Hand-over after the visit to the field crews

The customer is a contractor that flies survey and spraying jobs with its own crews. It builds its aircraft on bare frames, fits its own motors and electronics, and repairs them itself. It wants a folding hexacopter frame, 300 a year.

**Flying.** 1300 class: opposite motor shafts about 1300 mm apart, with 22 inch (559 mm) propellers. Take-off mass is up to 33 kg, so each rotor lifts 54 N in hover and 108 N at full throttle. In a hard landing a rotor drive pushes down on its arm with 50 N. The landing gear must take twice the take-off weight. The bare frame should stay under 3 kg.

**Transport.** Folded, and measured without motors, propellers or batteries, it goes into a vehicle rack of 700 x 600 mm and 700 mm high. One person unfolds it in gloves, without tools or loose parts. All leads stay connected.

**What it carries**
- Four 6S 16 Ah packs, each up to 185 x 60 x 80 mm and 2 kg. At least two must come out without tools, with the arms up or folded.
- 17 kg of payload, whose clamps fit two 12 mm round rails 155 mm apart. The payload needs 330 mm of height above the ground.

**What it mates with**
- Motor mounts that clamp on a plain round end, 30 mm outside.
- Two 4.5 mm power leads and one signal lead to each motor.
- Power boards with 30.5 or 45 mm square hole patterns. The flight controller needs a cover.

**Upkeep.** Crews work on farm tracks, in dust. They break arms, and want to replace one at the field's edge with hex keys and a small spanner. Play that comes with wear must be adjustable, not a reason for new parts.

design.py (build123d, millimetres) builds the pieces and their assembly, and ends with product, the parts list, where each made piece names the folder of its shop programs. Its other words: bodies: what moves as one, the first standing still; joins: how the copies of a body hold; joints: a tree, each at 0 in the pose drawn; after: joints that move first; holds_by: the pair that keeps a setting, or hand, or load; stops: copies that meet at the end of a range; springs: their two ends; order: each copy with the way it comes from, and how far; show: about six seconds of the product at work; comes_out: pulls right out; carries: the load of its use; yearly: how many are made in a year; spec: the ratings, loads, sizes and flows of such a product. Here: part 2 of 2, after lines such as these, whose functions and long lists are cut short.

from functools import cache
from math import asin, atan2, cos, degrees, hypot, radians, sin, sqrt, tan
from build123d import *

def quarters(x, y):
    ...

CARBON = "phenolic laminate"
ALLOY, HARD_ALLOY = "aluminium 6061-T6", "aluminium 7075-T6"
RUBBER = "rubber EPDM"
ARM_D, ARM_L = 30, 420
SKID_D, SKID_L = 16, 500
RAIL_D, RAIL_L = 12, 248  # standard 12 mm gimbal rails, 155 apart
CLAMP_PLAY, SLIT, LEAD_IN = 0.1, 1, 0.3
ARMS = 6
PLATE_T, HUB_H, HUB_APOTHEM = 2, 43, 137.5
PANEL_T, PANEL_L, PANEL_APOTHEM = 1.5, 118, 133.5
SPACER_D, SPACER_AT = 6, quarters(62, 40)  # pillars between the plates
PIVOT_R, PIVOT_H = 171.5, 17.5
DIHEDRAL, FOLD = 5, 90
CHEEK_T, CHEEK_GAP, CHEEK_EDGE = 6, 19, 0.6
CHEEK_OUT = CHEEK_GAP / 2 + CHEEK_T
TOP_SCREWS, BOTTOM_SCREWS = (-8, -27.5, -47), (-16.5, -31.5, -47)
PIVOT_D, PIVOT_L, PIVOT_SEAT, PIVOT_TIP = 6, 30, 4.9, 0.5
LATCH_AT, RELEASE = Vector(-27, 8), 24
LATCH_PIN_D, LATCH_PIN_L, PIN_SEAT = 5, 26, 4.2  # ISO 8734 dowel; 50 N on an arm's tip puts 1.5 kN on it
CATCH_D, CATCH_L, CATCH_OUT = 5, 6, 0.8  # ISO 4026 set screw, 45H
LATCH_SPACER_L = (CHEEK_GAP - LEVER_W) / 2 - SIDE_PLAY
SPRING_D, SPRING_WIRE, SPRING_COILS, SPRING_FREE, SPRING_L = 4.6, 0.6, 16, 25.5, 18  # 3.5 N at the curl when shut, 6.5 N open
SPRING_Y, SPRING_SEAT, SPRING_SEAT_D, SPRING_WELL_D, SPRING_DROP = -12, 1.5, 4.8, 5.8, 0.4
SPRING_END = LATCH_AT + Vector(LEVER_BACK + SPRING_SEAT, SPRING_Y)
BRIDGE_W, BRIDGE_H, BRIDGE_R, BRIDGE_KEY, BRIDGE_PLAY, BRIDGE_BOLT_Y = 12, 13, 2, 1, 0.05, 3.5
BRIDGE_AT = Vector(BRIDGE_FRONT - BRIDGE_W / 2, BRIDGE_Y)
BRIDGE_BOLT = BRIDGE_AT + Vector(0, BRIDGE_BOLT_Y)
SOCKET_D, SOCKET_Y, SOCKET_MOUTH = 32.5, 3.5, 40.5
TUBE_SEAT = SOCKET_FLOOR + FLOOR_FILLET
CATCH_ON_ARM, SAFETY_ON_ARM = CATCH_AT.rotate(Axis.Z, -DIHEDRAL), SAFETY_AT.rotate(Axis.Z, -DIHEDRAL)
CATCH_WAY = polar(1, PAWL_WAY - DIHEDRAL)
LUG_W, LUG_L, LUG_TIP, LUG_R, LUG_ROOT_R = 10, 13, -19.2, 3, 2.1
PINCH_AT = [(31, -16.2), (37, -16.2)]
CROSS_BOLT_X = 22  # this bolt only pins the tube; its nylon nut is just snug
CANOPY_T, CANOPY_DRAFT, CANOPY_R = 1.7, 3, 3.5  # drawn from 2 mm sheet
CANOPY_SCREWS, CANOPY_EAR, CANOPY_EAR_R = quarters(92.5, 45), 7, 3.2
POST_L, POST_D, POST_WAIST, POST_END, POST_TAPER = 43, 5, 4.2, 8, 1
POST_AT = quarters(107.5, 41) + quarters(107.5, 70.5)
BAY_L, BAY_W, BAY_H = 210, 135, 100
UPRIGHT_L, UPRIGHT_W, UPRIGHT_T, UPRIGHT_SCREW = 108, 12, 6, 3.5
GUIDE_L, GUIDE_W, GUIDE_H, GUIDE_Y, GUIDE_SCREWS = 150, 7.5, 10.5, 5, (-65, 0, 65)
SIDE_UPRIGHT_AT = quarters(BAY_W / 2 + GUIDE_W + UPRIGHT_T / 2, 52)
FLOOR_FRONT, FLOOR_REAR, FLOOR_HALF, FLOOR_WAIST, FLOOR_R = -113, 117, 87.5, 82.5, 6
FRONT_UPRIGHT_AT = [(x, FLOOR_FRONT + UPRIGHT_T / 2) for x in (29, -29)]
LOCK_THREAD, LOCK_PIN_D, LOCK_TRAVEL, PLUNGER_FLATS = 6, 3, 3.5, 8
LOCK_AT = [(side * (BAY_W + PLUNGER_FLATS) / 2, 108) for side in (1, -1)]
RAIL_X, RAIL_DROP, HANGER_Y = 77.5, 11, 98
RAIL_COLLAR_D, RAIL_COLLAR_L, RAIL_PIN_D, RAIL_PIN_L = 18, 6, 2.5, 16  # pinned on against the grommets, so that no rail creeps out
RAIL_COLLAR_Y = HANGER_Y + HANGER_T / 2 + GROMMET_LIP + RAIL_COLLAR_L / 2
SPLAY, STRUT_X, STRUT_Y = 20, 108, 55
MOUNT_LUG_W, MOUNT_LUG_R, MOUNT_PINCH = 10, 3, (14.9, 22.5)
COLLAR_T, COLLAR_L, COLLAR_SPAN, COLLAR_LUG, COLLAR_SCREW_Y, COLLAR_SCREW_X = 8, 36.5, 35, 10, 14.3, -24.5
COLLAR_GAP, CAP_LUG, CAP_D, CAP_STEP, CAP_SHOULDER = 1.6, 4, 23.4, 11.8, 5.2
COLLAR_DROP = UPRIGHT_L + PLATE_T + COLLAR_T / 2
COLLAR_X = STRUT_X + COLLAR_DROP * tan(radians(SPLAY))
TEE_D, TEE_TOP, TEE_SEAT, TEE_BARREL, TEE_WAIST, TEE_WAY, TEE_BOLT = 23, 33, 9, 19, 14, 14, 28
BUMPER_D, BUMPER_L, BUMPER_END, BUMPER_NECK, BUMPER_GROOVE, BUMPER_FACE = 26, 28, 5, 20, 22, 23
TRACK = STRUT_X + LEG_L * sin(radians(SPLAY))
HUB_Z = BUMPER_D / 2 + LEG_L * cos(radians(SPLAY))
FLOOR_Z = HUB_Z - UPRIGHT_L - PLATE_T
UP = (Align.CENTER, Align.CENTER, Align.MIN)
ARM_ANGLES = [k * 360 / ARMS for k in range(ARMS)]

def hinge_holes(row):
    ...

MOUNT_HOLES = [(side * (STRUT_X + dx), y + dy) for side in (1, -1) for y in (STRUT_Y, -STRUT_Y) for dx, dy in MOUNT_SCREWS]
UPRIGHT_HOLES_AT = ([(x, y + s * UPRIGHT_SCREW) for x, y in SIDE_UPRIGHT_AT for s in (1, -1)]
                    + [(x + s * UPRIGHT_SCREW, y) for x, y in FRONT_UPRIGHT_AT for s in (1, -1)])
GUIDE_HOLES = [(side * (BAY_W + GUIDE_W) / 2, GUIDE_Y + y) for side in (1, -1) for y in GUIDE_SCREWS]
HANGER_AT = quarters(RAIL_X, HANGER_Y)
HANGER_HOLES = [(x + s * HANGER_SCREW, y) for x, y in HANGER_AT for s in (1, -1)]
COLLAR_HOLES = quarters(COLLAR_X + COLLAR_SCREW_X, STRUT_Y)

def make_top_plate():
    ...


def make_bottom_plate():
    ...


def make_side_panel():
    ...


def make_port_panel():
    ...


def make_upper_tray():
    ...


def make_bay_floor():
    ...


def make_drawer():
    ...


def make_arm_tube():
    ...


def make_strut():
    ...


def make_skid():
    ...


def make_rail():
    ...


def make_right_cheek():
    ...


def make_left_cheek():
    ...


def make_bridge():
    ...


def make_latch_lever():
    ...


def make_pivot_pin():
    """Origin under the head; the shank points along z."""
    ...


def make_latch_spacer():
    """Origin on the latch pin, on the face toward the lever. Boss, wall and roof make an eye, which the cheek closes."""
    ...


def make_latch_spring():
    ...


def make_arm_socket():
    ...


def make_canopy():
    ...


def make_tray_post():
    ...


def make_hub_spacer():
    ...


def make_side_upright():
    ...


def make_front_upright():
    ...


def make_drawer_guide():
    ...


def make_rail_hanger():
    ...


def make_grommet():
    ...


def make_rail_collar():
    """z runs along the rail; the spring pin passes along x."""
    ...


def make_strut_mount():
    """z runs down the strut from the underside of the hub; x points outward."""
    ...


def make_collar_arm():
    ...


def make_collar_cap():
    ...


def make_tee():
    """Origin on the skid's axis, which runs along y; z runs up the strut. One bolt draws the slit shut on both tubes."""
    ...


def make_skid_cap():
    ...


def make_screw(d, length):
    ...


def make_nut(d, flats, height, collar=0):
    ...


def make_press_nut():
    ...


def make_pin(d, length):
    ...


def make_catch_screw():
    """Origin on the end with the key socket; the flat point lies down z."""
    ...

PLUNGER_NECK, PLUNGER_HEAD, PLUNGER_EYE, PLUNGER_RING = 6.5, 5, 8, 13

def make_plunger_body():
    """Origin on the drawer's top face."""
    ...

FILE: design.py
def make_plunger_pin():
    reach = UPRIGHT_L + PLATE_T - BAY_H
    with BuildPart() as pin:
        with Locations((0, 0, -reach)):
            Cylinder(LOCK_PIN_D / 2, reach + PLUNGER_EYE + 2, align=UP)
        chamfer(pin.edges().filter_by(GeomType.CIRCLE), LEAD_IN)
        with Locations((0, 0, -LOCK_TRAVEL / 2)):
            Cylinder(LOCK_PIN_D / 2 + 0.6, 1)
        with Locations(Pos(0, 0, PLUNGER_EYE) * Rot(10, 0, 0) * Pos(0, PLUNGER_RING / 2 - 0.5)):
            Torus(PLUNGER_RING / 2 - 0.5, 0.5)
    return pin.part


# ---------------------------------------------------------------- places

FLIP = Rot(180, 0, 0)
TOP_Z = HUB_Z + HUB_H
TRAY_Z = TOP_Z + POST_L
DRAWER_Z = HUB_Z - BAY_H
HINGES = [Rot(0, 0, a) * Pos(PIVOT_R, 0, HUB_Z + PIVOT_H) * Rot(90, 0, 0) for a in ARM_ANGLES]
SOCKETS = [h * Rot(0, 0, DIHEDRAL) for h in HINGES]
PANELS = [Rot(0, 0, a) * Pos(0, -PANEL_APOTHEM, HUB_Z + HUB_H / 2) * Rot(90, 0, 0) for a in ARM_ANGLES]
SIDES = [Rot(0, 0, 0), Rot(0, 0, 180)]
CORNERS = [side * Pos(0, y, 0) for side in SIDES for y in (STRUT_Y, -STRUT_Y)]
MOUNTS = [c * Pos(STRUT_X, 0, HUB_Z) * Rot(0, -SPLAY, 0) * FLIP for c in CORNERS]
COLLARS = [c * Pos(COLLAR_X, 0, HUB_Z - COLLAR_DROP) for c in CORNERS]
TEES = [c * Pos(TRACK, 0, BUMPER_D / 2) * Rot(0, -SPLAY, 0) for c in CORNERS]
SKIDS = [side * Pos(TRACK, 0, BUMPER_D / 2) * Rot(90, 0, 0) for side in SIDES]
CAPS = [s * end * Pos(0, 0, -SKID_L / 2 - BUMPER_END) for s in SKIDS for end in (Location(), FLIP)]
HANGERS = [Pos(x, y, FLOOR_Z - RAIL_DROP) * Rot(90, 0, 0) for x, y in HANGER_AT]
RAIL_COLLARS = [Pos(x, y, FLOOR_Z - RAIL_DROP) * Rot(90, 0, 0) for x, y in quarters(RAIL_X, RAIL_COLLAR_Y)]
LOCKS = [Pos(x, y, DRAWER_Z) * Rot(0, 0, 30 if x > 0 else -30) for x, y in LOCK_AT]  # flats along the drawer
BOLTS = [h * Pos(BRIDGE_BOLT) for h in HINGES]
CATCHES = [s * Plane(origin=CATCH_ON_ARM + CATCH_WAY * CATCH_L, x_dir=(0, 0, 1), z_dir=CATCH_WAY).location for s in SOCKETS]
LATCH_SPACERS = [h * Pos(LATCH_AT) * Rot(0, turn, 0) * Pos(0, 0, CHEEK_GAP / 2 - LATCH_SPACER_L) for h in HINGES for turn in (180, 0)]


def above(points, z):
    return [Pos(x, y, z) for x, y in points]


def below(points, z):
    return [Pos(x, y, z) * FLIP for x, y in points]


# Screws by thread and length, and under these by their job
SCREWS = {
    (3, 8): {"hinge bottom": below(hinge_holes(BOTTOM_SCREWS), HUB_Z), "hinge top": above(hinge_holes(TOP_SCREWS), TOP_Z),
             "spacer bottom": below(SPACER_AT, HUB_Z), "spacer top": above(SPACER_AT, TOP_Z),
             "post bottom": below(POST_AT, TOP_Z - PLATE_T), "post top": above(POST_AT, TRAY_Z + PLATE_T),
             "mount": above(MOUNT_HOLES, HUB_Z + PLATE_T), "collar": above(COLLAR_HOLES, FLOOR_Z + PLATE_T)},
    (3, 6): {"canopy": above(CANOPY_SCREWS, TOP_Z + CANOPY_T), "pivot": [h * Pos(0, 0, CHEEK_OUT) for h in HINGES]},
    (3, 40): {"arm": [s * Pos(CROSS_BOLT_X, SOCKET_Y + SOCKET_D / 2, 0) * Rot(-90, 0, 0) for s in SOCKETS],
              "cheeks": [b * Pos(0, 0, CHEEK_OUT) for b in BOLTS]},
    (2.5, 6): {"hanger": above(HANGER_HOLES, FLOOR_Z + PLATE_T), "guide": below(GUIDE_HOLES, FLOOR_Z)},
    (2.5, 8): {"upright top": above(UPRIGHT_HOLES_AT, HUB_Z + PLATE_T), "upright bottom": below(UPRIGHT_HOLES_AT, FLOOR_Z)},
    (2.5, 10): {"socket": [s * Pos(*at, -LUG_W / 2) * FLIP for s in SOCKETS for at in PINCH_AT],
                "mount": [m * Pos(MOUNT_PINCH[0], MOUNT_LUG_W / 2, MOUNT_PINCH[1]) * Rot(-90, 0, 0) for m in MOUNTS],
                "cap": [c * Pos(CAP_LUG, s * COLLAR_SCREW_Y, 0) * Rot(0, 90, 0) for c in COLLARS for s in (1, -1)]},
    (2.5, 30): {"tee": [t * Pos(TEE_D / 2, 0, TEE_BOLT) * Rot(0, 90, 0) for t in TEES]},
}
LOCK_NUTS = [b * Pos(0, 0, -CHEEK_OUT) * FLIP for b in BOLTS]
ARM_NUTS = [s * Pos(CROSS_BOLT_X, SOCKET_Y - SOCKET_D / 2, 0) * Rot(90, 0, 0) for s in SOCKETS]
TEE_NUTS = [t * Pos(-TEE_D / 2, 0, TEE_BOLT) * Rot(0, -90, 0) for t in TEES]


def screw_places(size):
    return [place for job in SCREWS[size].values() for place in job]


if __name__ == "__main__":
    side_panel, right_cheek, left_cheek, bridge, lever = make_side_panel(), make_right_cheek(), make_left_cheek(), make_bridge(), make_latch_lever()
    pivot_pin, latch_spacer, spring = make_pivot_pin(), make_latch_spacer(), make_latch_spring()
    latch_pin, catch_screw, socket, arm_tube = make_pin(LATCH_PIN_D, LATCH_PIN_L), make_catch_screw(), make_arm_socket(), make_arm_tube()
    hub_spacer, tray_post, press_nut = make_hub_spacer(), make_tray_post(), make_press_nut()
    side_upright, front_upright, guide, hanger, grommet, rail = make_side_upright(), make_front_upright(), make_drawer_guide(), make_rail_hanger(), make_grommet(), make_rail()
    mount, strut, collar_arm, collar_cap, tee, skid, skid_cap = make_strut_mount(), make_strut(), make_collar_arm(), make_collar_cap(), make_tee(), make_skid(), make_skid_cap()
    rail_collar, rail_pin = make_rail_collar(), make_pin(RAIL_PIN_D, RAIL_PIN_L)
    plunger_body, plunger_pin, plunger_nut = make_plunger_body(), make_plunger_pin(), make_nut(LOCK_THREAD, 10, 3)
    lock_nut, tee_nut = make_nut(3, 5.5, 2.4, 1.6), make_nut(2.5, 5, 2)
    screw = {size: make_screw(*size) for size in SCREWS}
    assembly = Compound(children=[
        Pos(0, 0, HUB_Z) * make_bottom_plate(),  # Bottom plate-1
        Pos(0, 0, TOP_Z - PLATE_T) * make_top_plate(),  # Top plate-1
        PANELS[0] * make_port_panel(),  # Port panel-1
        *[place * side_panel for place in PANELS[1:]],  # Side panel
        *[place * hub_spacer for place in above(SPACER_AT, HUB_Z + PLATE_T)],  # Hub spacer
        *[h * Pos(0, 0, CHEEK_GAP / 2) * right_cheek for h in HINGES],  # Right cheek
        *[h * Pos(0, 0, -CHEEK_GAP / 2) * left_cheek for h in HINGES],  # Left cheek
        *[h * Pos(BRIDGE_AT) * bridge for h in HINGES],  # Bridge
        *[h * Pos(0, 0, CHEEK_GAP / 2 + PIVOT_SEAT - PIVOT_L) * pivot_pin for h in HINGES],  # Pivot pin
        *[h * Pos(LATCH_AT) * Pos(0, 0, -LATCH_PIN_L / 2) * latch_pin for h in HINGES],  # Latch pin
        *[place * latch_spacer for place in LATCH_SPACERS],  # Latch spacer
        *[h * Pos(LATCH_AT) * lever for h in HINGES],  # Latch lever
        *[h * Pos(SPRING_END) * Rot(0, -90, 0) * spring for h in HINGES],  # Latch spring
        *[s * socket for s in SOCKETS],  # Arm socket
        *[place * catch_screw for place in CATCHES],  # Catch screw
        *[s * Pos(TUBE_SEAT, SOCKET_Y, 0) * Rot(0, 90, 0) * Rot(0, 0, 90) * arm_tube for s in SOCKETS],  # Arm tube
        Pos(0, 0, TOP_Z) * make_canopy(),  # Canopy-1
        *[place * press_nut for place in below(CANOPY_SCREWS, TOP_Z - PLATE_T)],  # Press nut
        *[place * tray_post for place in above(POST_AT, TOP_Z)],  # Tray post
        Pos(0, 0, TRAY_Z) * make_upper_tray(),  # Upper tray-1
        *[Pos(x, y, HUB_Z) * Rot(0, 0, 180 * (x < 0)) * Rot(0, 90, 0) * Pos(0, 0, -UPRIGHT_T / 2) * side_upright for x, y in SIDE_UPRIGHT_AT],  # Side upright
        *[Pos(x, FLOOR_FRONT, FLOOR_Z + PLATE_T) * Rot(0, 0, -90) * Rot(0, -90, 0) * front_upright for x, y in FRONT_UPRIGHT_AT],  # Front upright
        Pos(0, 0, FLOOR_Z) * make_bay_floor(),  # Bay floor-1
        *[Pos(s * (BAY_W + GUIDE_W) / 2, GUIDE_Y, FLOOR_Z + PLATE_T) * Rot(0, 0, s * 90) * guide for s in (1, -1)],  # Drawer guide
        Pos(0, 0, DRAWER_Z - PLATE_T) * make_drawer(),  # Drawer-1
        *[place * plunger_body for place in LOCKS],  # Plunger body
        *[place * plunger_pin for place in LOCKS],  # Plunger pin
        *[place * Pos(0, 0, -PLATE_T) * FLIP * plunger_nut for place in LOCKS],  # Plunger nut
        *[place * hanger for place in HANGERS],  # Rail hanger
        *[place * grommet for place in HANGERS],  # Grommet
        *[Pos(s * RAIL_X, RAIL_L / 2, FLOOR_Z - RAIL_DROP) * Rot(90, 0, 0) * rail for s in (1, -1)],  # Rail
        *[place * rail_collar for place in RAIL_COLLARS],  # Rail collar
        *[place * Pos(-RAIL_PIN_L / 2, 0, 0) * Rot(0, 90, 0) * rail_pin for place in RAIL_COLLARS],  # Rail pin
        *[place * mount for place in MOUNTS],  # Strut mount
        *[place * Pos(0, 0, TEE_SEAT) * strut for place in TEES],  # Strut
        *[place * collar_arm for place in COLLARS],  # Collar arm
        *[place * collar_cap for place in COLLARS],  # Collar cap
        *[place * tee for place in TEES],  # Tee
        *[place * Pos(0, 0, -SKID_L / 2) * skid for place in SKIDS],  # Skid
        *[place * skid_cap for place in CAPS],  # Skid cap
        *[place * screw[3, 6] for place in screw_places((3, 6))],  # Screw M3x6
        *[place * screw[3, 8] for place in screw_places((3, 8))],  # Screw M3x8
        *[place * screw[3, 40] for place in screw_places((3, 40))],  # Screw M3x40
        *[place * screw[2.5, 6] for place in screw_places((2.5, 6))],  # Screw M2.5x6
        *[place * screw[2.5, 8] for place in screw_places((2.5, 8))],  # Screw M2.5x8
        *[place * screw[2.5, 10] for place in screw_places((2.5, 10))],  # Screw M2.5x10
        *[place * screw[2.5, 30] for place in screw_places((2.5, 30))],  # Screw M2.5x30
        *[place * lock_nut for place in LOCK_NUTS],  # Lock nut
        *[place * lock_nut for place in ARM_NUTS],  # Arm nut
        *[place * tee_nut for place in TEE_NUTS],  # Tee nut
    ])


# ---------------------------------------------------------------- product

def point(place, at=(0, 0, 0)):
    return list((place * Pos(at)).position)


def way(place, along=(0, 0, 1)):
    return [round(v, 6) for v in (place * Pos(Vector(along).normalized())).position - place.position]


def copies(name, count, first=1):
    return [f"{name}-{first + k}" for k in range(count)]


def screws(size, job):
    """The copies that do one job."""
    first = 1 + sum(map(len, list(SCREWS[size].values())[:list(SCREWS[size]).index(job)]))
    return copies("Screw M%gx%g" % size, len(SCREWS[size][job]), first)


def put(names, along, travel):
    return {"put": [names] if isinstance(names, str) else names, "from": list(along), "travel": travel}


def drive(size, job, part=slice(None)):
    """Screws that go in side by side."""
    return put(screws(size, job)[part], way(SCREWS[size][job][part][0]), size[1] + 4)


def pair(k):
    return slice(2 * k, 2 * k + 2)


def hinge_steps(k):
    """Built on the left cheek: both pins first, so that all is located before the bridge loads the spring."""
    n, h, side, under = k + 1, HINGES[k], way(HINGES[k]), way(HINGES[k], (0, 0, -1))
    unloaded = SPRING_FREE - SPRING_L + SPRING_SEAT
    return [{"group": f"socket {n}", "steps": [{"put": [f"Arm socket-{n}"]}, put(f"Catch screw-{n}", way(CATCHES[k]), 12)]},
            {"group": f"bridge {n}", "steps": [{"put": [f"Bridge-{n}"]}, put(f"Latch spring-{n}", way(h, (1, 0, 0)), 15)]},
            {"group": f"hinge {n}", "steps": [
                {"put": [f"Left cheek-{n}"]}, put(f"Pivot pin-{n}", under, 35), put(f"Latch pin-{n}", side, 10), put(f"@socket {n}", side, 40),
                put(f"Latch spacer-{2 * n - 1}", side, 30), put(f"Latch lever-{n}", side, 25), put(f"Latch spacer-{2 * n}", side, 15),
                {"put": [f"@bridge {n}"], "path": [[BRIDGE_KEY * v for v in side], [unloaded * v for v in way(h, (-1, 0, 0))], [30 * v for v in side]]},
                put(f"Right cheek-{n}", side, 12), drive((3, 6), "pivot", slice(k, n)), drive((3, 40), "cheeks", slice(k, n)),
                put(f"Lock nut-{n}", under, 14)]}]


def arm_steps(k):
    s = SOCKETS[k]
    return [put(f"Arm tube-{k + 1}", way(s, (1, 0, 0)), 45), drive((3, 40), "arm", slice(k, k + 1)),
            put(f"Arm nut-{k + 1}", way(s, (0, -1, 0)), 12), drive((2.5, 10), "socket", pair(k))]


def leg_steps(k):
    n, down = k + 1, way(MOUNTS[k])
    return [put(f"Strut-{n}", down, 135), drive((2.5, 10), "mount", slice(k, n)), put(f"Collar cap-{n}", way(COLLARS[k], (1, 0, 0)), 20),
            drive((2.5, 10), "cap", pair(k)), put(f"Tee-{n}", down, 30)]


def skid_steps(k):
    along = way(SKIDS[k])
    return [put(f"Skid-{k + 1}", along, 330), drive((2.5, 30), "tee", pair(k)), put(copies("Tee nut", 2, 2 * k + 1), way(TEE_NUTS[2 * k]), 12),
            put(f"Skid cap-{2 * k + 1}", way(SKIDS[k], (0, 0, -1)), 30), put(f"Skid cap-{2 * k + 2}", along, 30)]


def made(name, material, finish, **more):
    return {name: {"folder": name.lower().replace(" ", "_"), "material": material, "finish": finish, **more}}


def each(joint, value):
    return {f"{joint} {n}": value for n in NUMBERS}


NUMBERS = range(1, ARMS + 1)
FROM_ABOVE, FROM_BELOW, FROM_REAR = (0, 0, 1), (0, 0, -1), (0, 1, 0)
TWILL, BLACK, RED = "#24272b plastic", "black anodised", "red anodised"
PLUNGER = "index plunger M6 with pull ring, pin 3, travel 3.5, sprung, stainless"
DRAWER_OUT = 200
UNLOCKED = {"lock 1": LOCK_TRAVEL, "lock 2": LOCK_TRAVEL}
HOVER_THRUST = 54  # newtons at each tip, at 33 kg take-off mass
TIP_LOADS = [(2 * HOVER_THRUST, FROM_ABOVE), (50, FROM_BELOW)]  # full throttle; a rotor drive in a hard landing

product = {
    "name": "Folding hexacopter frame, 1300 class",
    "yearly": 300,
    "pieces": {
        **{k: v for name in ("Top plate", "Bottom plate", "Side panel", "Port panel", "Upper tray", "Bay floor", "Drawer", "Arm tube", "Strut", "Skid", "Rail")
           for k, v in made(name, CARBON, TWILL).items()},
        **{k: v for name in ("Bridge", "Tray post", "Side upright", "Front upright", "Drawer guide", "Rail hanger", "Rail collar",
                             "Strut mount", "Collar arm", "Collar cap") for k, v in made(name, ALLOY, BLACK).items()},
        **{k: v for name in ("Right cheek", "Left cheek", "Arm socket", "Tee") for k, v in made(name, HARD_ALLOY, BLACK).items()},
        **made("Latch lever", HARD_ALLOY, RED), **made("Hub spacer", ALLOY, RED),
        **made("Pivot pin", "alloy steel 42CrMo4", "nickel steel"), **made("Latch spring", "stainless steel 304", "stainless steel"),
        **made("Latch spacer", "acetal (POM)", "black plastic"), **made("Canopy", "ABS", "black plastic"),
        **made("Skid cap", RUBBER, "black rubber"), **made("Grommet", RUBBER, "black rubber"),
        **{"Screw M%gx%g" % size: {"bought": "ISO4762 M%gx%g" % size, "finish": "blackened steel"} for size in SCREWS},
        "Lock nut": {"bought": "ISO10511 M3", "finish": "stainless steel"},
        "Arm nut": {"bought": "ISO10511 M3", "finish": "blackened steel"},
        "Tee nut": {"bought": "ISO4032 M2.5", "finish": "blackened steel"},
        "Plunger nut": {"bought": "ISO4035 M6", "finish": "stainless steel"},
        "Press nut": {"bought": "CLINCH M3"},
        "Latch pin": {"bought": f"hardened dowel pin {LATCH_PIN_D} m6 x {LATCH_PIN_L}, stainless C1, ISO 8734",
                      "material": "hardened stainless steel 420, 50 HRC", "finish": "stainless steel", "grams": 4},
        "Rail pin": {"bought": f"slotted spring pin {RAIL_PIN_D} x {RAIL_PIN_L}, light duty, stainless, ISO 13337",
                     "material": "stainless steel 420", "finish": "stainless steel", "grams": 0.2},
        "Catch screw": {"bought": f"ISO4026 M{CATCH_D}x{CATCH_L}", "finish": "blackened steel"},
        "Plunger body": {"bought": PLUNGER, "material": "stainless steel 303", "finish": "stainless steel", "grams": 2.6,
                         "threads": [{"male": True, "d": LOCK_THREAD, "pitch": 1, "from": [0, 0, 0], "to": [0, 0, -PLUNGER_NECK]}]},
        "Plunger pin": {"bought": PLUNGER, "material": "stainless steel 303", "finish": "stainless steel", "grams": 1.4},
    },
    "bodies": {
        "frame": ["Bottom plate-1"],
        **{f"arm {n}": [f"Arm socket-{n}", f"Arm tube-{n}", f"Catch screw-{n}", f"Arm nut-{n}", screws((3, 40), "arm")[n - 1],
                        *screws((2.5, 10), "socket")[pair(n - 1)]] for n in NUMBERS},
        **{f"lever {n}": [f"Latch lever-{n}"] for n in NUMBERS},
        "drawer": ["Drawer-1", *copies("Plunger body", 2), *copies("Plunger nut", 2)],
        **{f"plunger {n}": [f"Plunger pin-{n}"] for n in (1, 2)},
    },
    "joins": [
        *[[f"Arm tube-{n}", f"Arm socket-{n}", "clamp"] for n in NUMBERS],
        *[[f"Strut-{n}", f"{holder}-{n}", "clamp"] for n in range(1, 5) for holder in ("Strut mount", "Collar cap", "Tee")],
        *[[f"Skid-{(n + 1) // 2}", f"Tee-{n}", "clamp"] for n in range(1, 5)],
        *[[f"Skid cap-{n}", f"Skid-{(n + 1) // 2}", "press"] for n in range(1, 5)],
        *[[f"Rail-{(n + 1) // 2}", f"Grommet-{n}", "press"] for n in range(1, 5)],
        *[[f"Rail pin-{n}", holder, "press"] for n in range(1, 5) for holder in (f"Rail collar-{n}", f"Rail-{(n + 1) // 2}")],
        *[[f"Press nut-{n}", "Top plate-1", "press"] for n in range(1, 5)],
    ],
    "joints": [
        # A latch's range starts on the catch screw; with its arm folded the lever rests TAKE_UP further on, against the bridge
        *[{"name": f"latch {n}", "type": "hinge", "on": "frame", "moves": f"lever {n}", "at": point(h, LATCH_AT), "axis": way(h, (0, 0, -1)),
           "range": [0, RELEASE]} for n, h in zip(NUMBERS, HINGES)],
        *[{"name": f"fold {n}", "type": "hinge", "on": "frame", "moves": f"arm {n}", "at": point(h), "axis": way(h, (0, 0, -1)), "range": [0, FOLD],
           "after": {f"latch {n}": RELEASE}, "holds_by": [f"Latch lever-{n}", f"Catch screw-{n}"]} for n, h in zip(NUMBERS, HINGES)],
        {"name": "drawer", "type": "slide", "on": "frame", "moves": "drawer", "at": [0, 0, DRAWER_Z], "axis": FROM_REAR, "range": [0, DRAWER_OUT],
         "comes_out": True, "after": UNLOCKED},
        *[{"name": f"lock {n}", "type": "slide", "on": "drawer", "moves": f"plunger {n}", "at": point(place), "axis": FROM_ABOVE,
           "range": [0, LOCK_TRAVEL]} for n, place in enumerate(LOCKS, 1)],
    ],
    "stops": [
        *[{"joint": f"fold {n}", "at": at, "between": [f"Arm socket-{n}", f"Right cheek-{n}"]} for n in NUMBERS for at in (0, FOLD)],
        *[{"joint": f"latch {n}", "at": at, "between": [f"Latch lever-{n}", f"{stop}-{n}"]} for n in NUMBERS for at, stop in ((0, "Catch screw"), (RELEASE, "Bridge"))],
        {"joint": "drawer", "at": 0, "between": ["Drawer-1", "Front upright-1"]},
        *[{"joint": f"lock {n}", "at": at, "between": [f"Plunger pin-{n}", f"Plunger body-{n}"]} for n in (1, 2) for at in (0, LOCK_TRAVEL)],
    ],
    "springs": [{"copy": f"Latch spring-{n}", "from": ["frame", point(h, SPRING_END - Vector(SPRING_L, 0))], "to": [f"lever {n}", point(h, SPRING_END)]}
                for n, h in zip(NUMBERS, HINGES)],
    "order": [
        *[step for k in range(ARMS) for step in hinge_steps(k)],
        {"group": "lid", "steps": [{"put": ["Top plate-1"]}, put(copies("Press nut", 4), FROM_BELOW, 6), put(copies("Tray post", 8), FROM_ABOVE, 10),
                                   drive((3, 8), "post bottom")]},
        *[{"group": f"hanger {n}", "steps": [{"put": [f"Rail hanger-{n}"]}, put(f"Grommet-{n}", FROM_REAR, 12)]} for n in range(1, 5)],
        {"group": "bay", "steps": [{"put": ["Bay floor-1"]}, put(copies("Drawer guide", 2), FROM_ABOVE, 10), drive((2.5, 6), "guide"),
                                   *[put(f"@hanger {n}", FROM_BELOW, 10) for n in range(1, 5)], drive((2.5, 6), "hanger"),
                                   put(copies("Collar arm", 4), FROM_BELOW, 10), drive((3, 8), "collar")]},
        {"put": ["Bottom plate-1"]},
        put(copies("Hub spacer", 4), FROM_ABOVE, 10), drive((3, 8), "spacer bottom"),
        *[put(f"@hinge {n}", FROM_ABOVE, 50) for n in NUMBERS], drive((3, 8), "hinge bottom"),
        put(copies("Strut mount", 4), FROM_BELOW, 15), drive((3, 8), "mount"),
        put(copies("Side upright", 4) + copies("Front upright", 2), FROM_BELOW, 15), drive((2.5, 8), "upright top"),
        put(["Port panel-1", *copies("Side panel", ARMS - 1)], FROM_ABOVE, 50),
        put("@lid", FROM_ABOVE, 25), drive((3, 8), "hinge top"), drive((3, 8), "spacer top"),
        put("Canopy-1", FROM_ABOVE, 50), drive((3, 6), "canopy"), put("Upper tray-1", FROM_ABOVE, 10), drive((3, 8), "post top"),
        put("@bay", FROM_BELOW, 20), drive((2.5, 8), "upright bottom"), put(copies("Rail", 2), FROM_REAR, 250),
        put(["Rail collar-1", "Rail collar-3"], FROM_REAR, 25), put(["Rail collar-2", "Rail collar-4"], (0, -1, 0), 25),
        put(copies("Rail pin", 4), (1, 0, 0), 20),
        *[step for k in range(4) for step in leg_steps(k)],
        *[step for k in range(2) for step in skid_steps(k)],
        *[step for k in range(ARMS) for step in arm_steps(k)],
        put("Drawer-1", FROM_REAR, 230), put(copies("Plunger nut", 2), FROM_REAR, 20),
        *[put([f"Plunger body-{n}", f"Plunger pin-{n}"], FROM_ABOVE, 15) for n in (1, 2)],
    ],
    "show": [
        {"move": each("latch", RELEASE), "seconds": 0.4},
        {"move": each("fold", FOLD), "seconds": 1.6},
        {"move": UNLOCKED, "seconds": 0.3},
        {"move": {"drawer": 110}, "seconds": 0.9},
        {"move": {"drawer": 0}, "seconds": 0.9},
        {"move": {"lock 1": 0, "lock 2": 0}, "seconds": 0.2},
        {"move": each("fold", 0), "seconds": 1.6},
        {"move": each("latch", 0), "seconds": 0.3},
    ],
    # Two 6S 16 Ah packs on each tray; the rails carry what is left of 33 kg after frame, packs and six rotor drives
    "carries": [{"on": ["Drawer-1"], "newtons": 40}, {"on": ["Upper tray-1"], "newtons": 40}, {"on": copies("Rail", 2), "newtons": 170}],
    "spec": {"grams": 2350, "size": [None, None, 590],
             "loads": [{"on": f"Arm tube-{n}", "newtons": newtons, "way": along, "at": point(s, (TUBE_SEAT + ARM_L, SOCKET_Y, 0))}
                       for newtons, along in TIP_LOADS for n, s in enumerate(SOCKETS[:2], 1)]},  # the other four arms are mirror images of these two
}
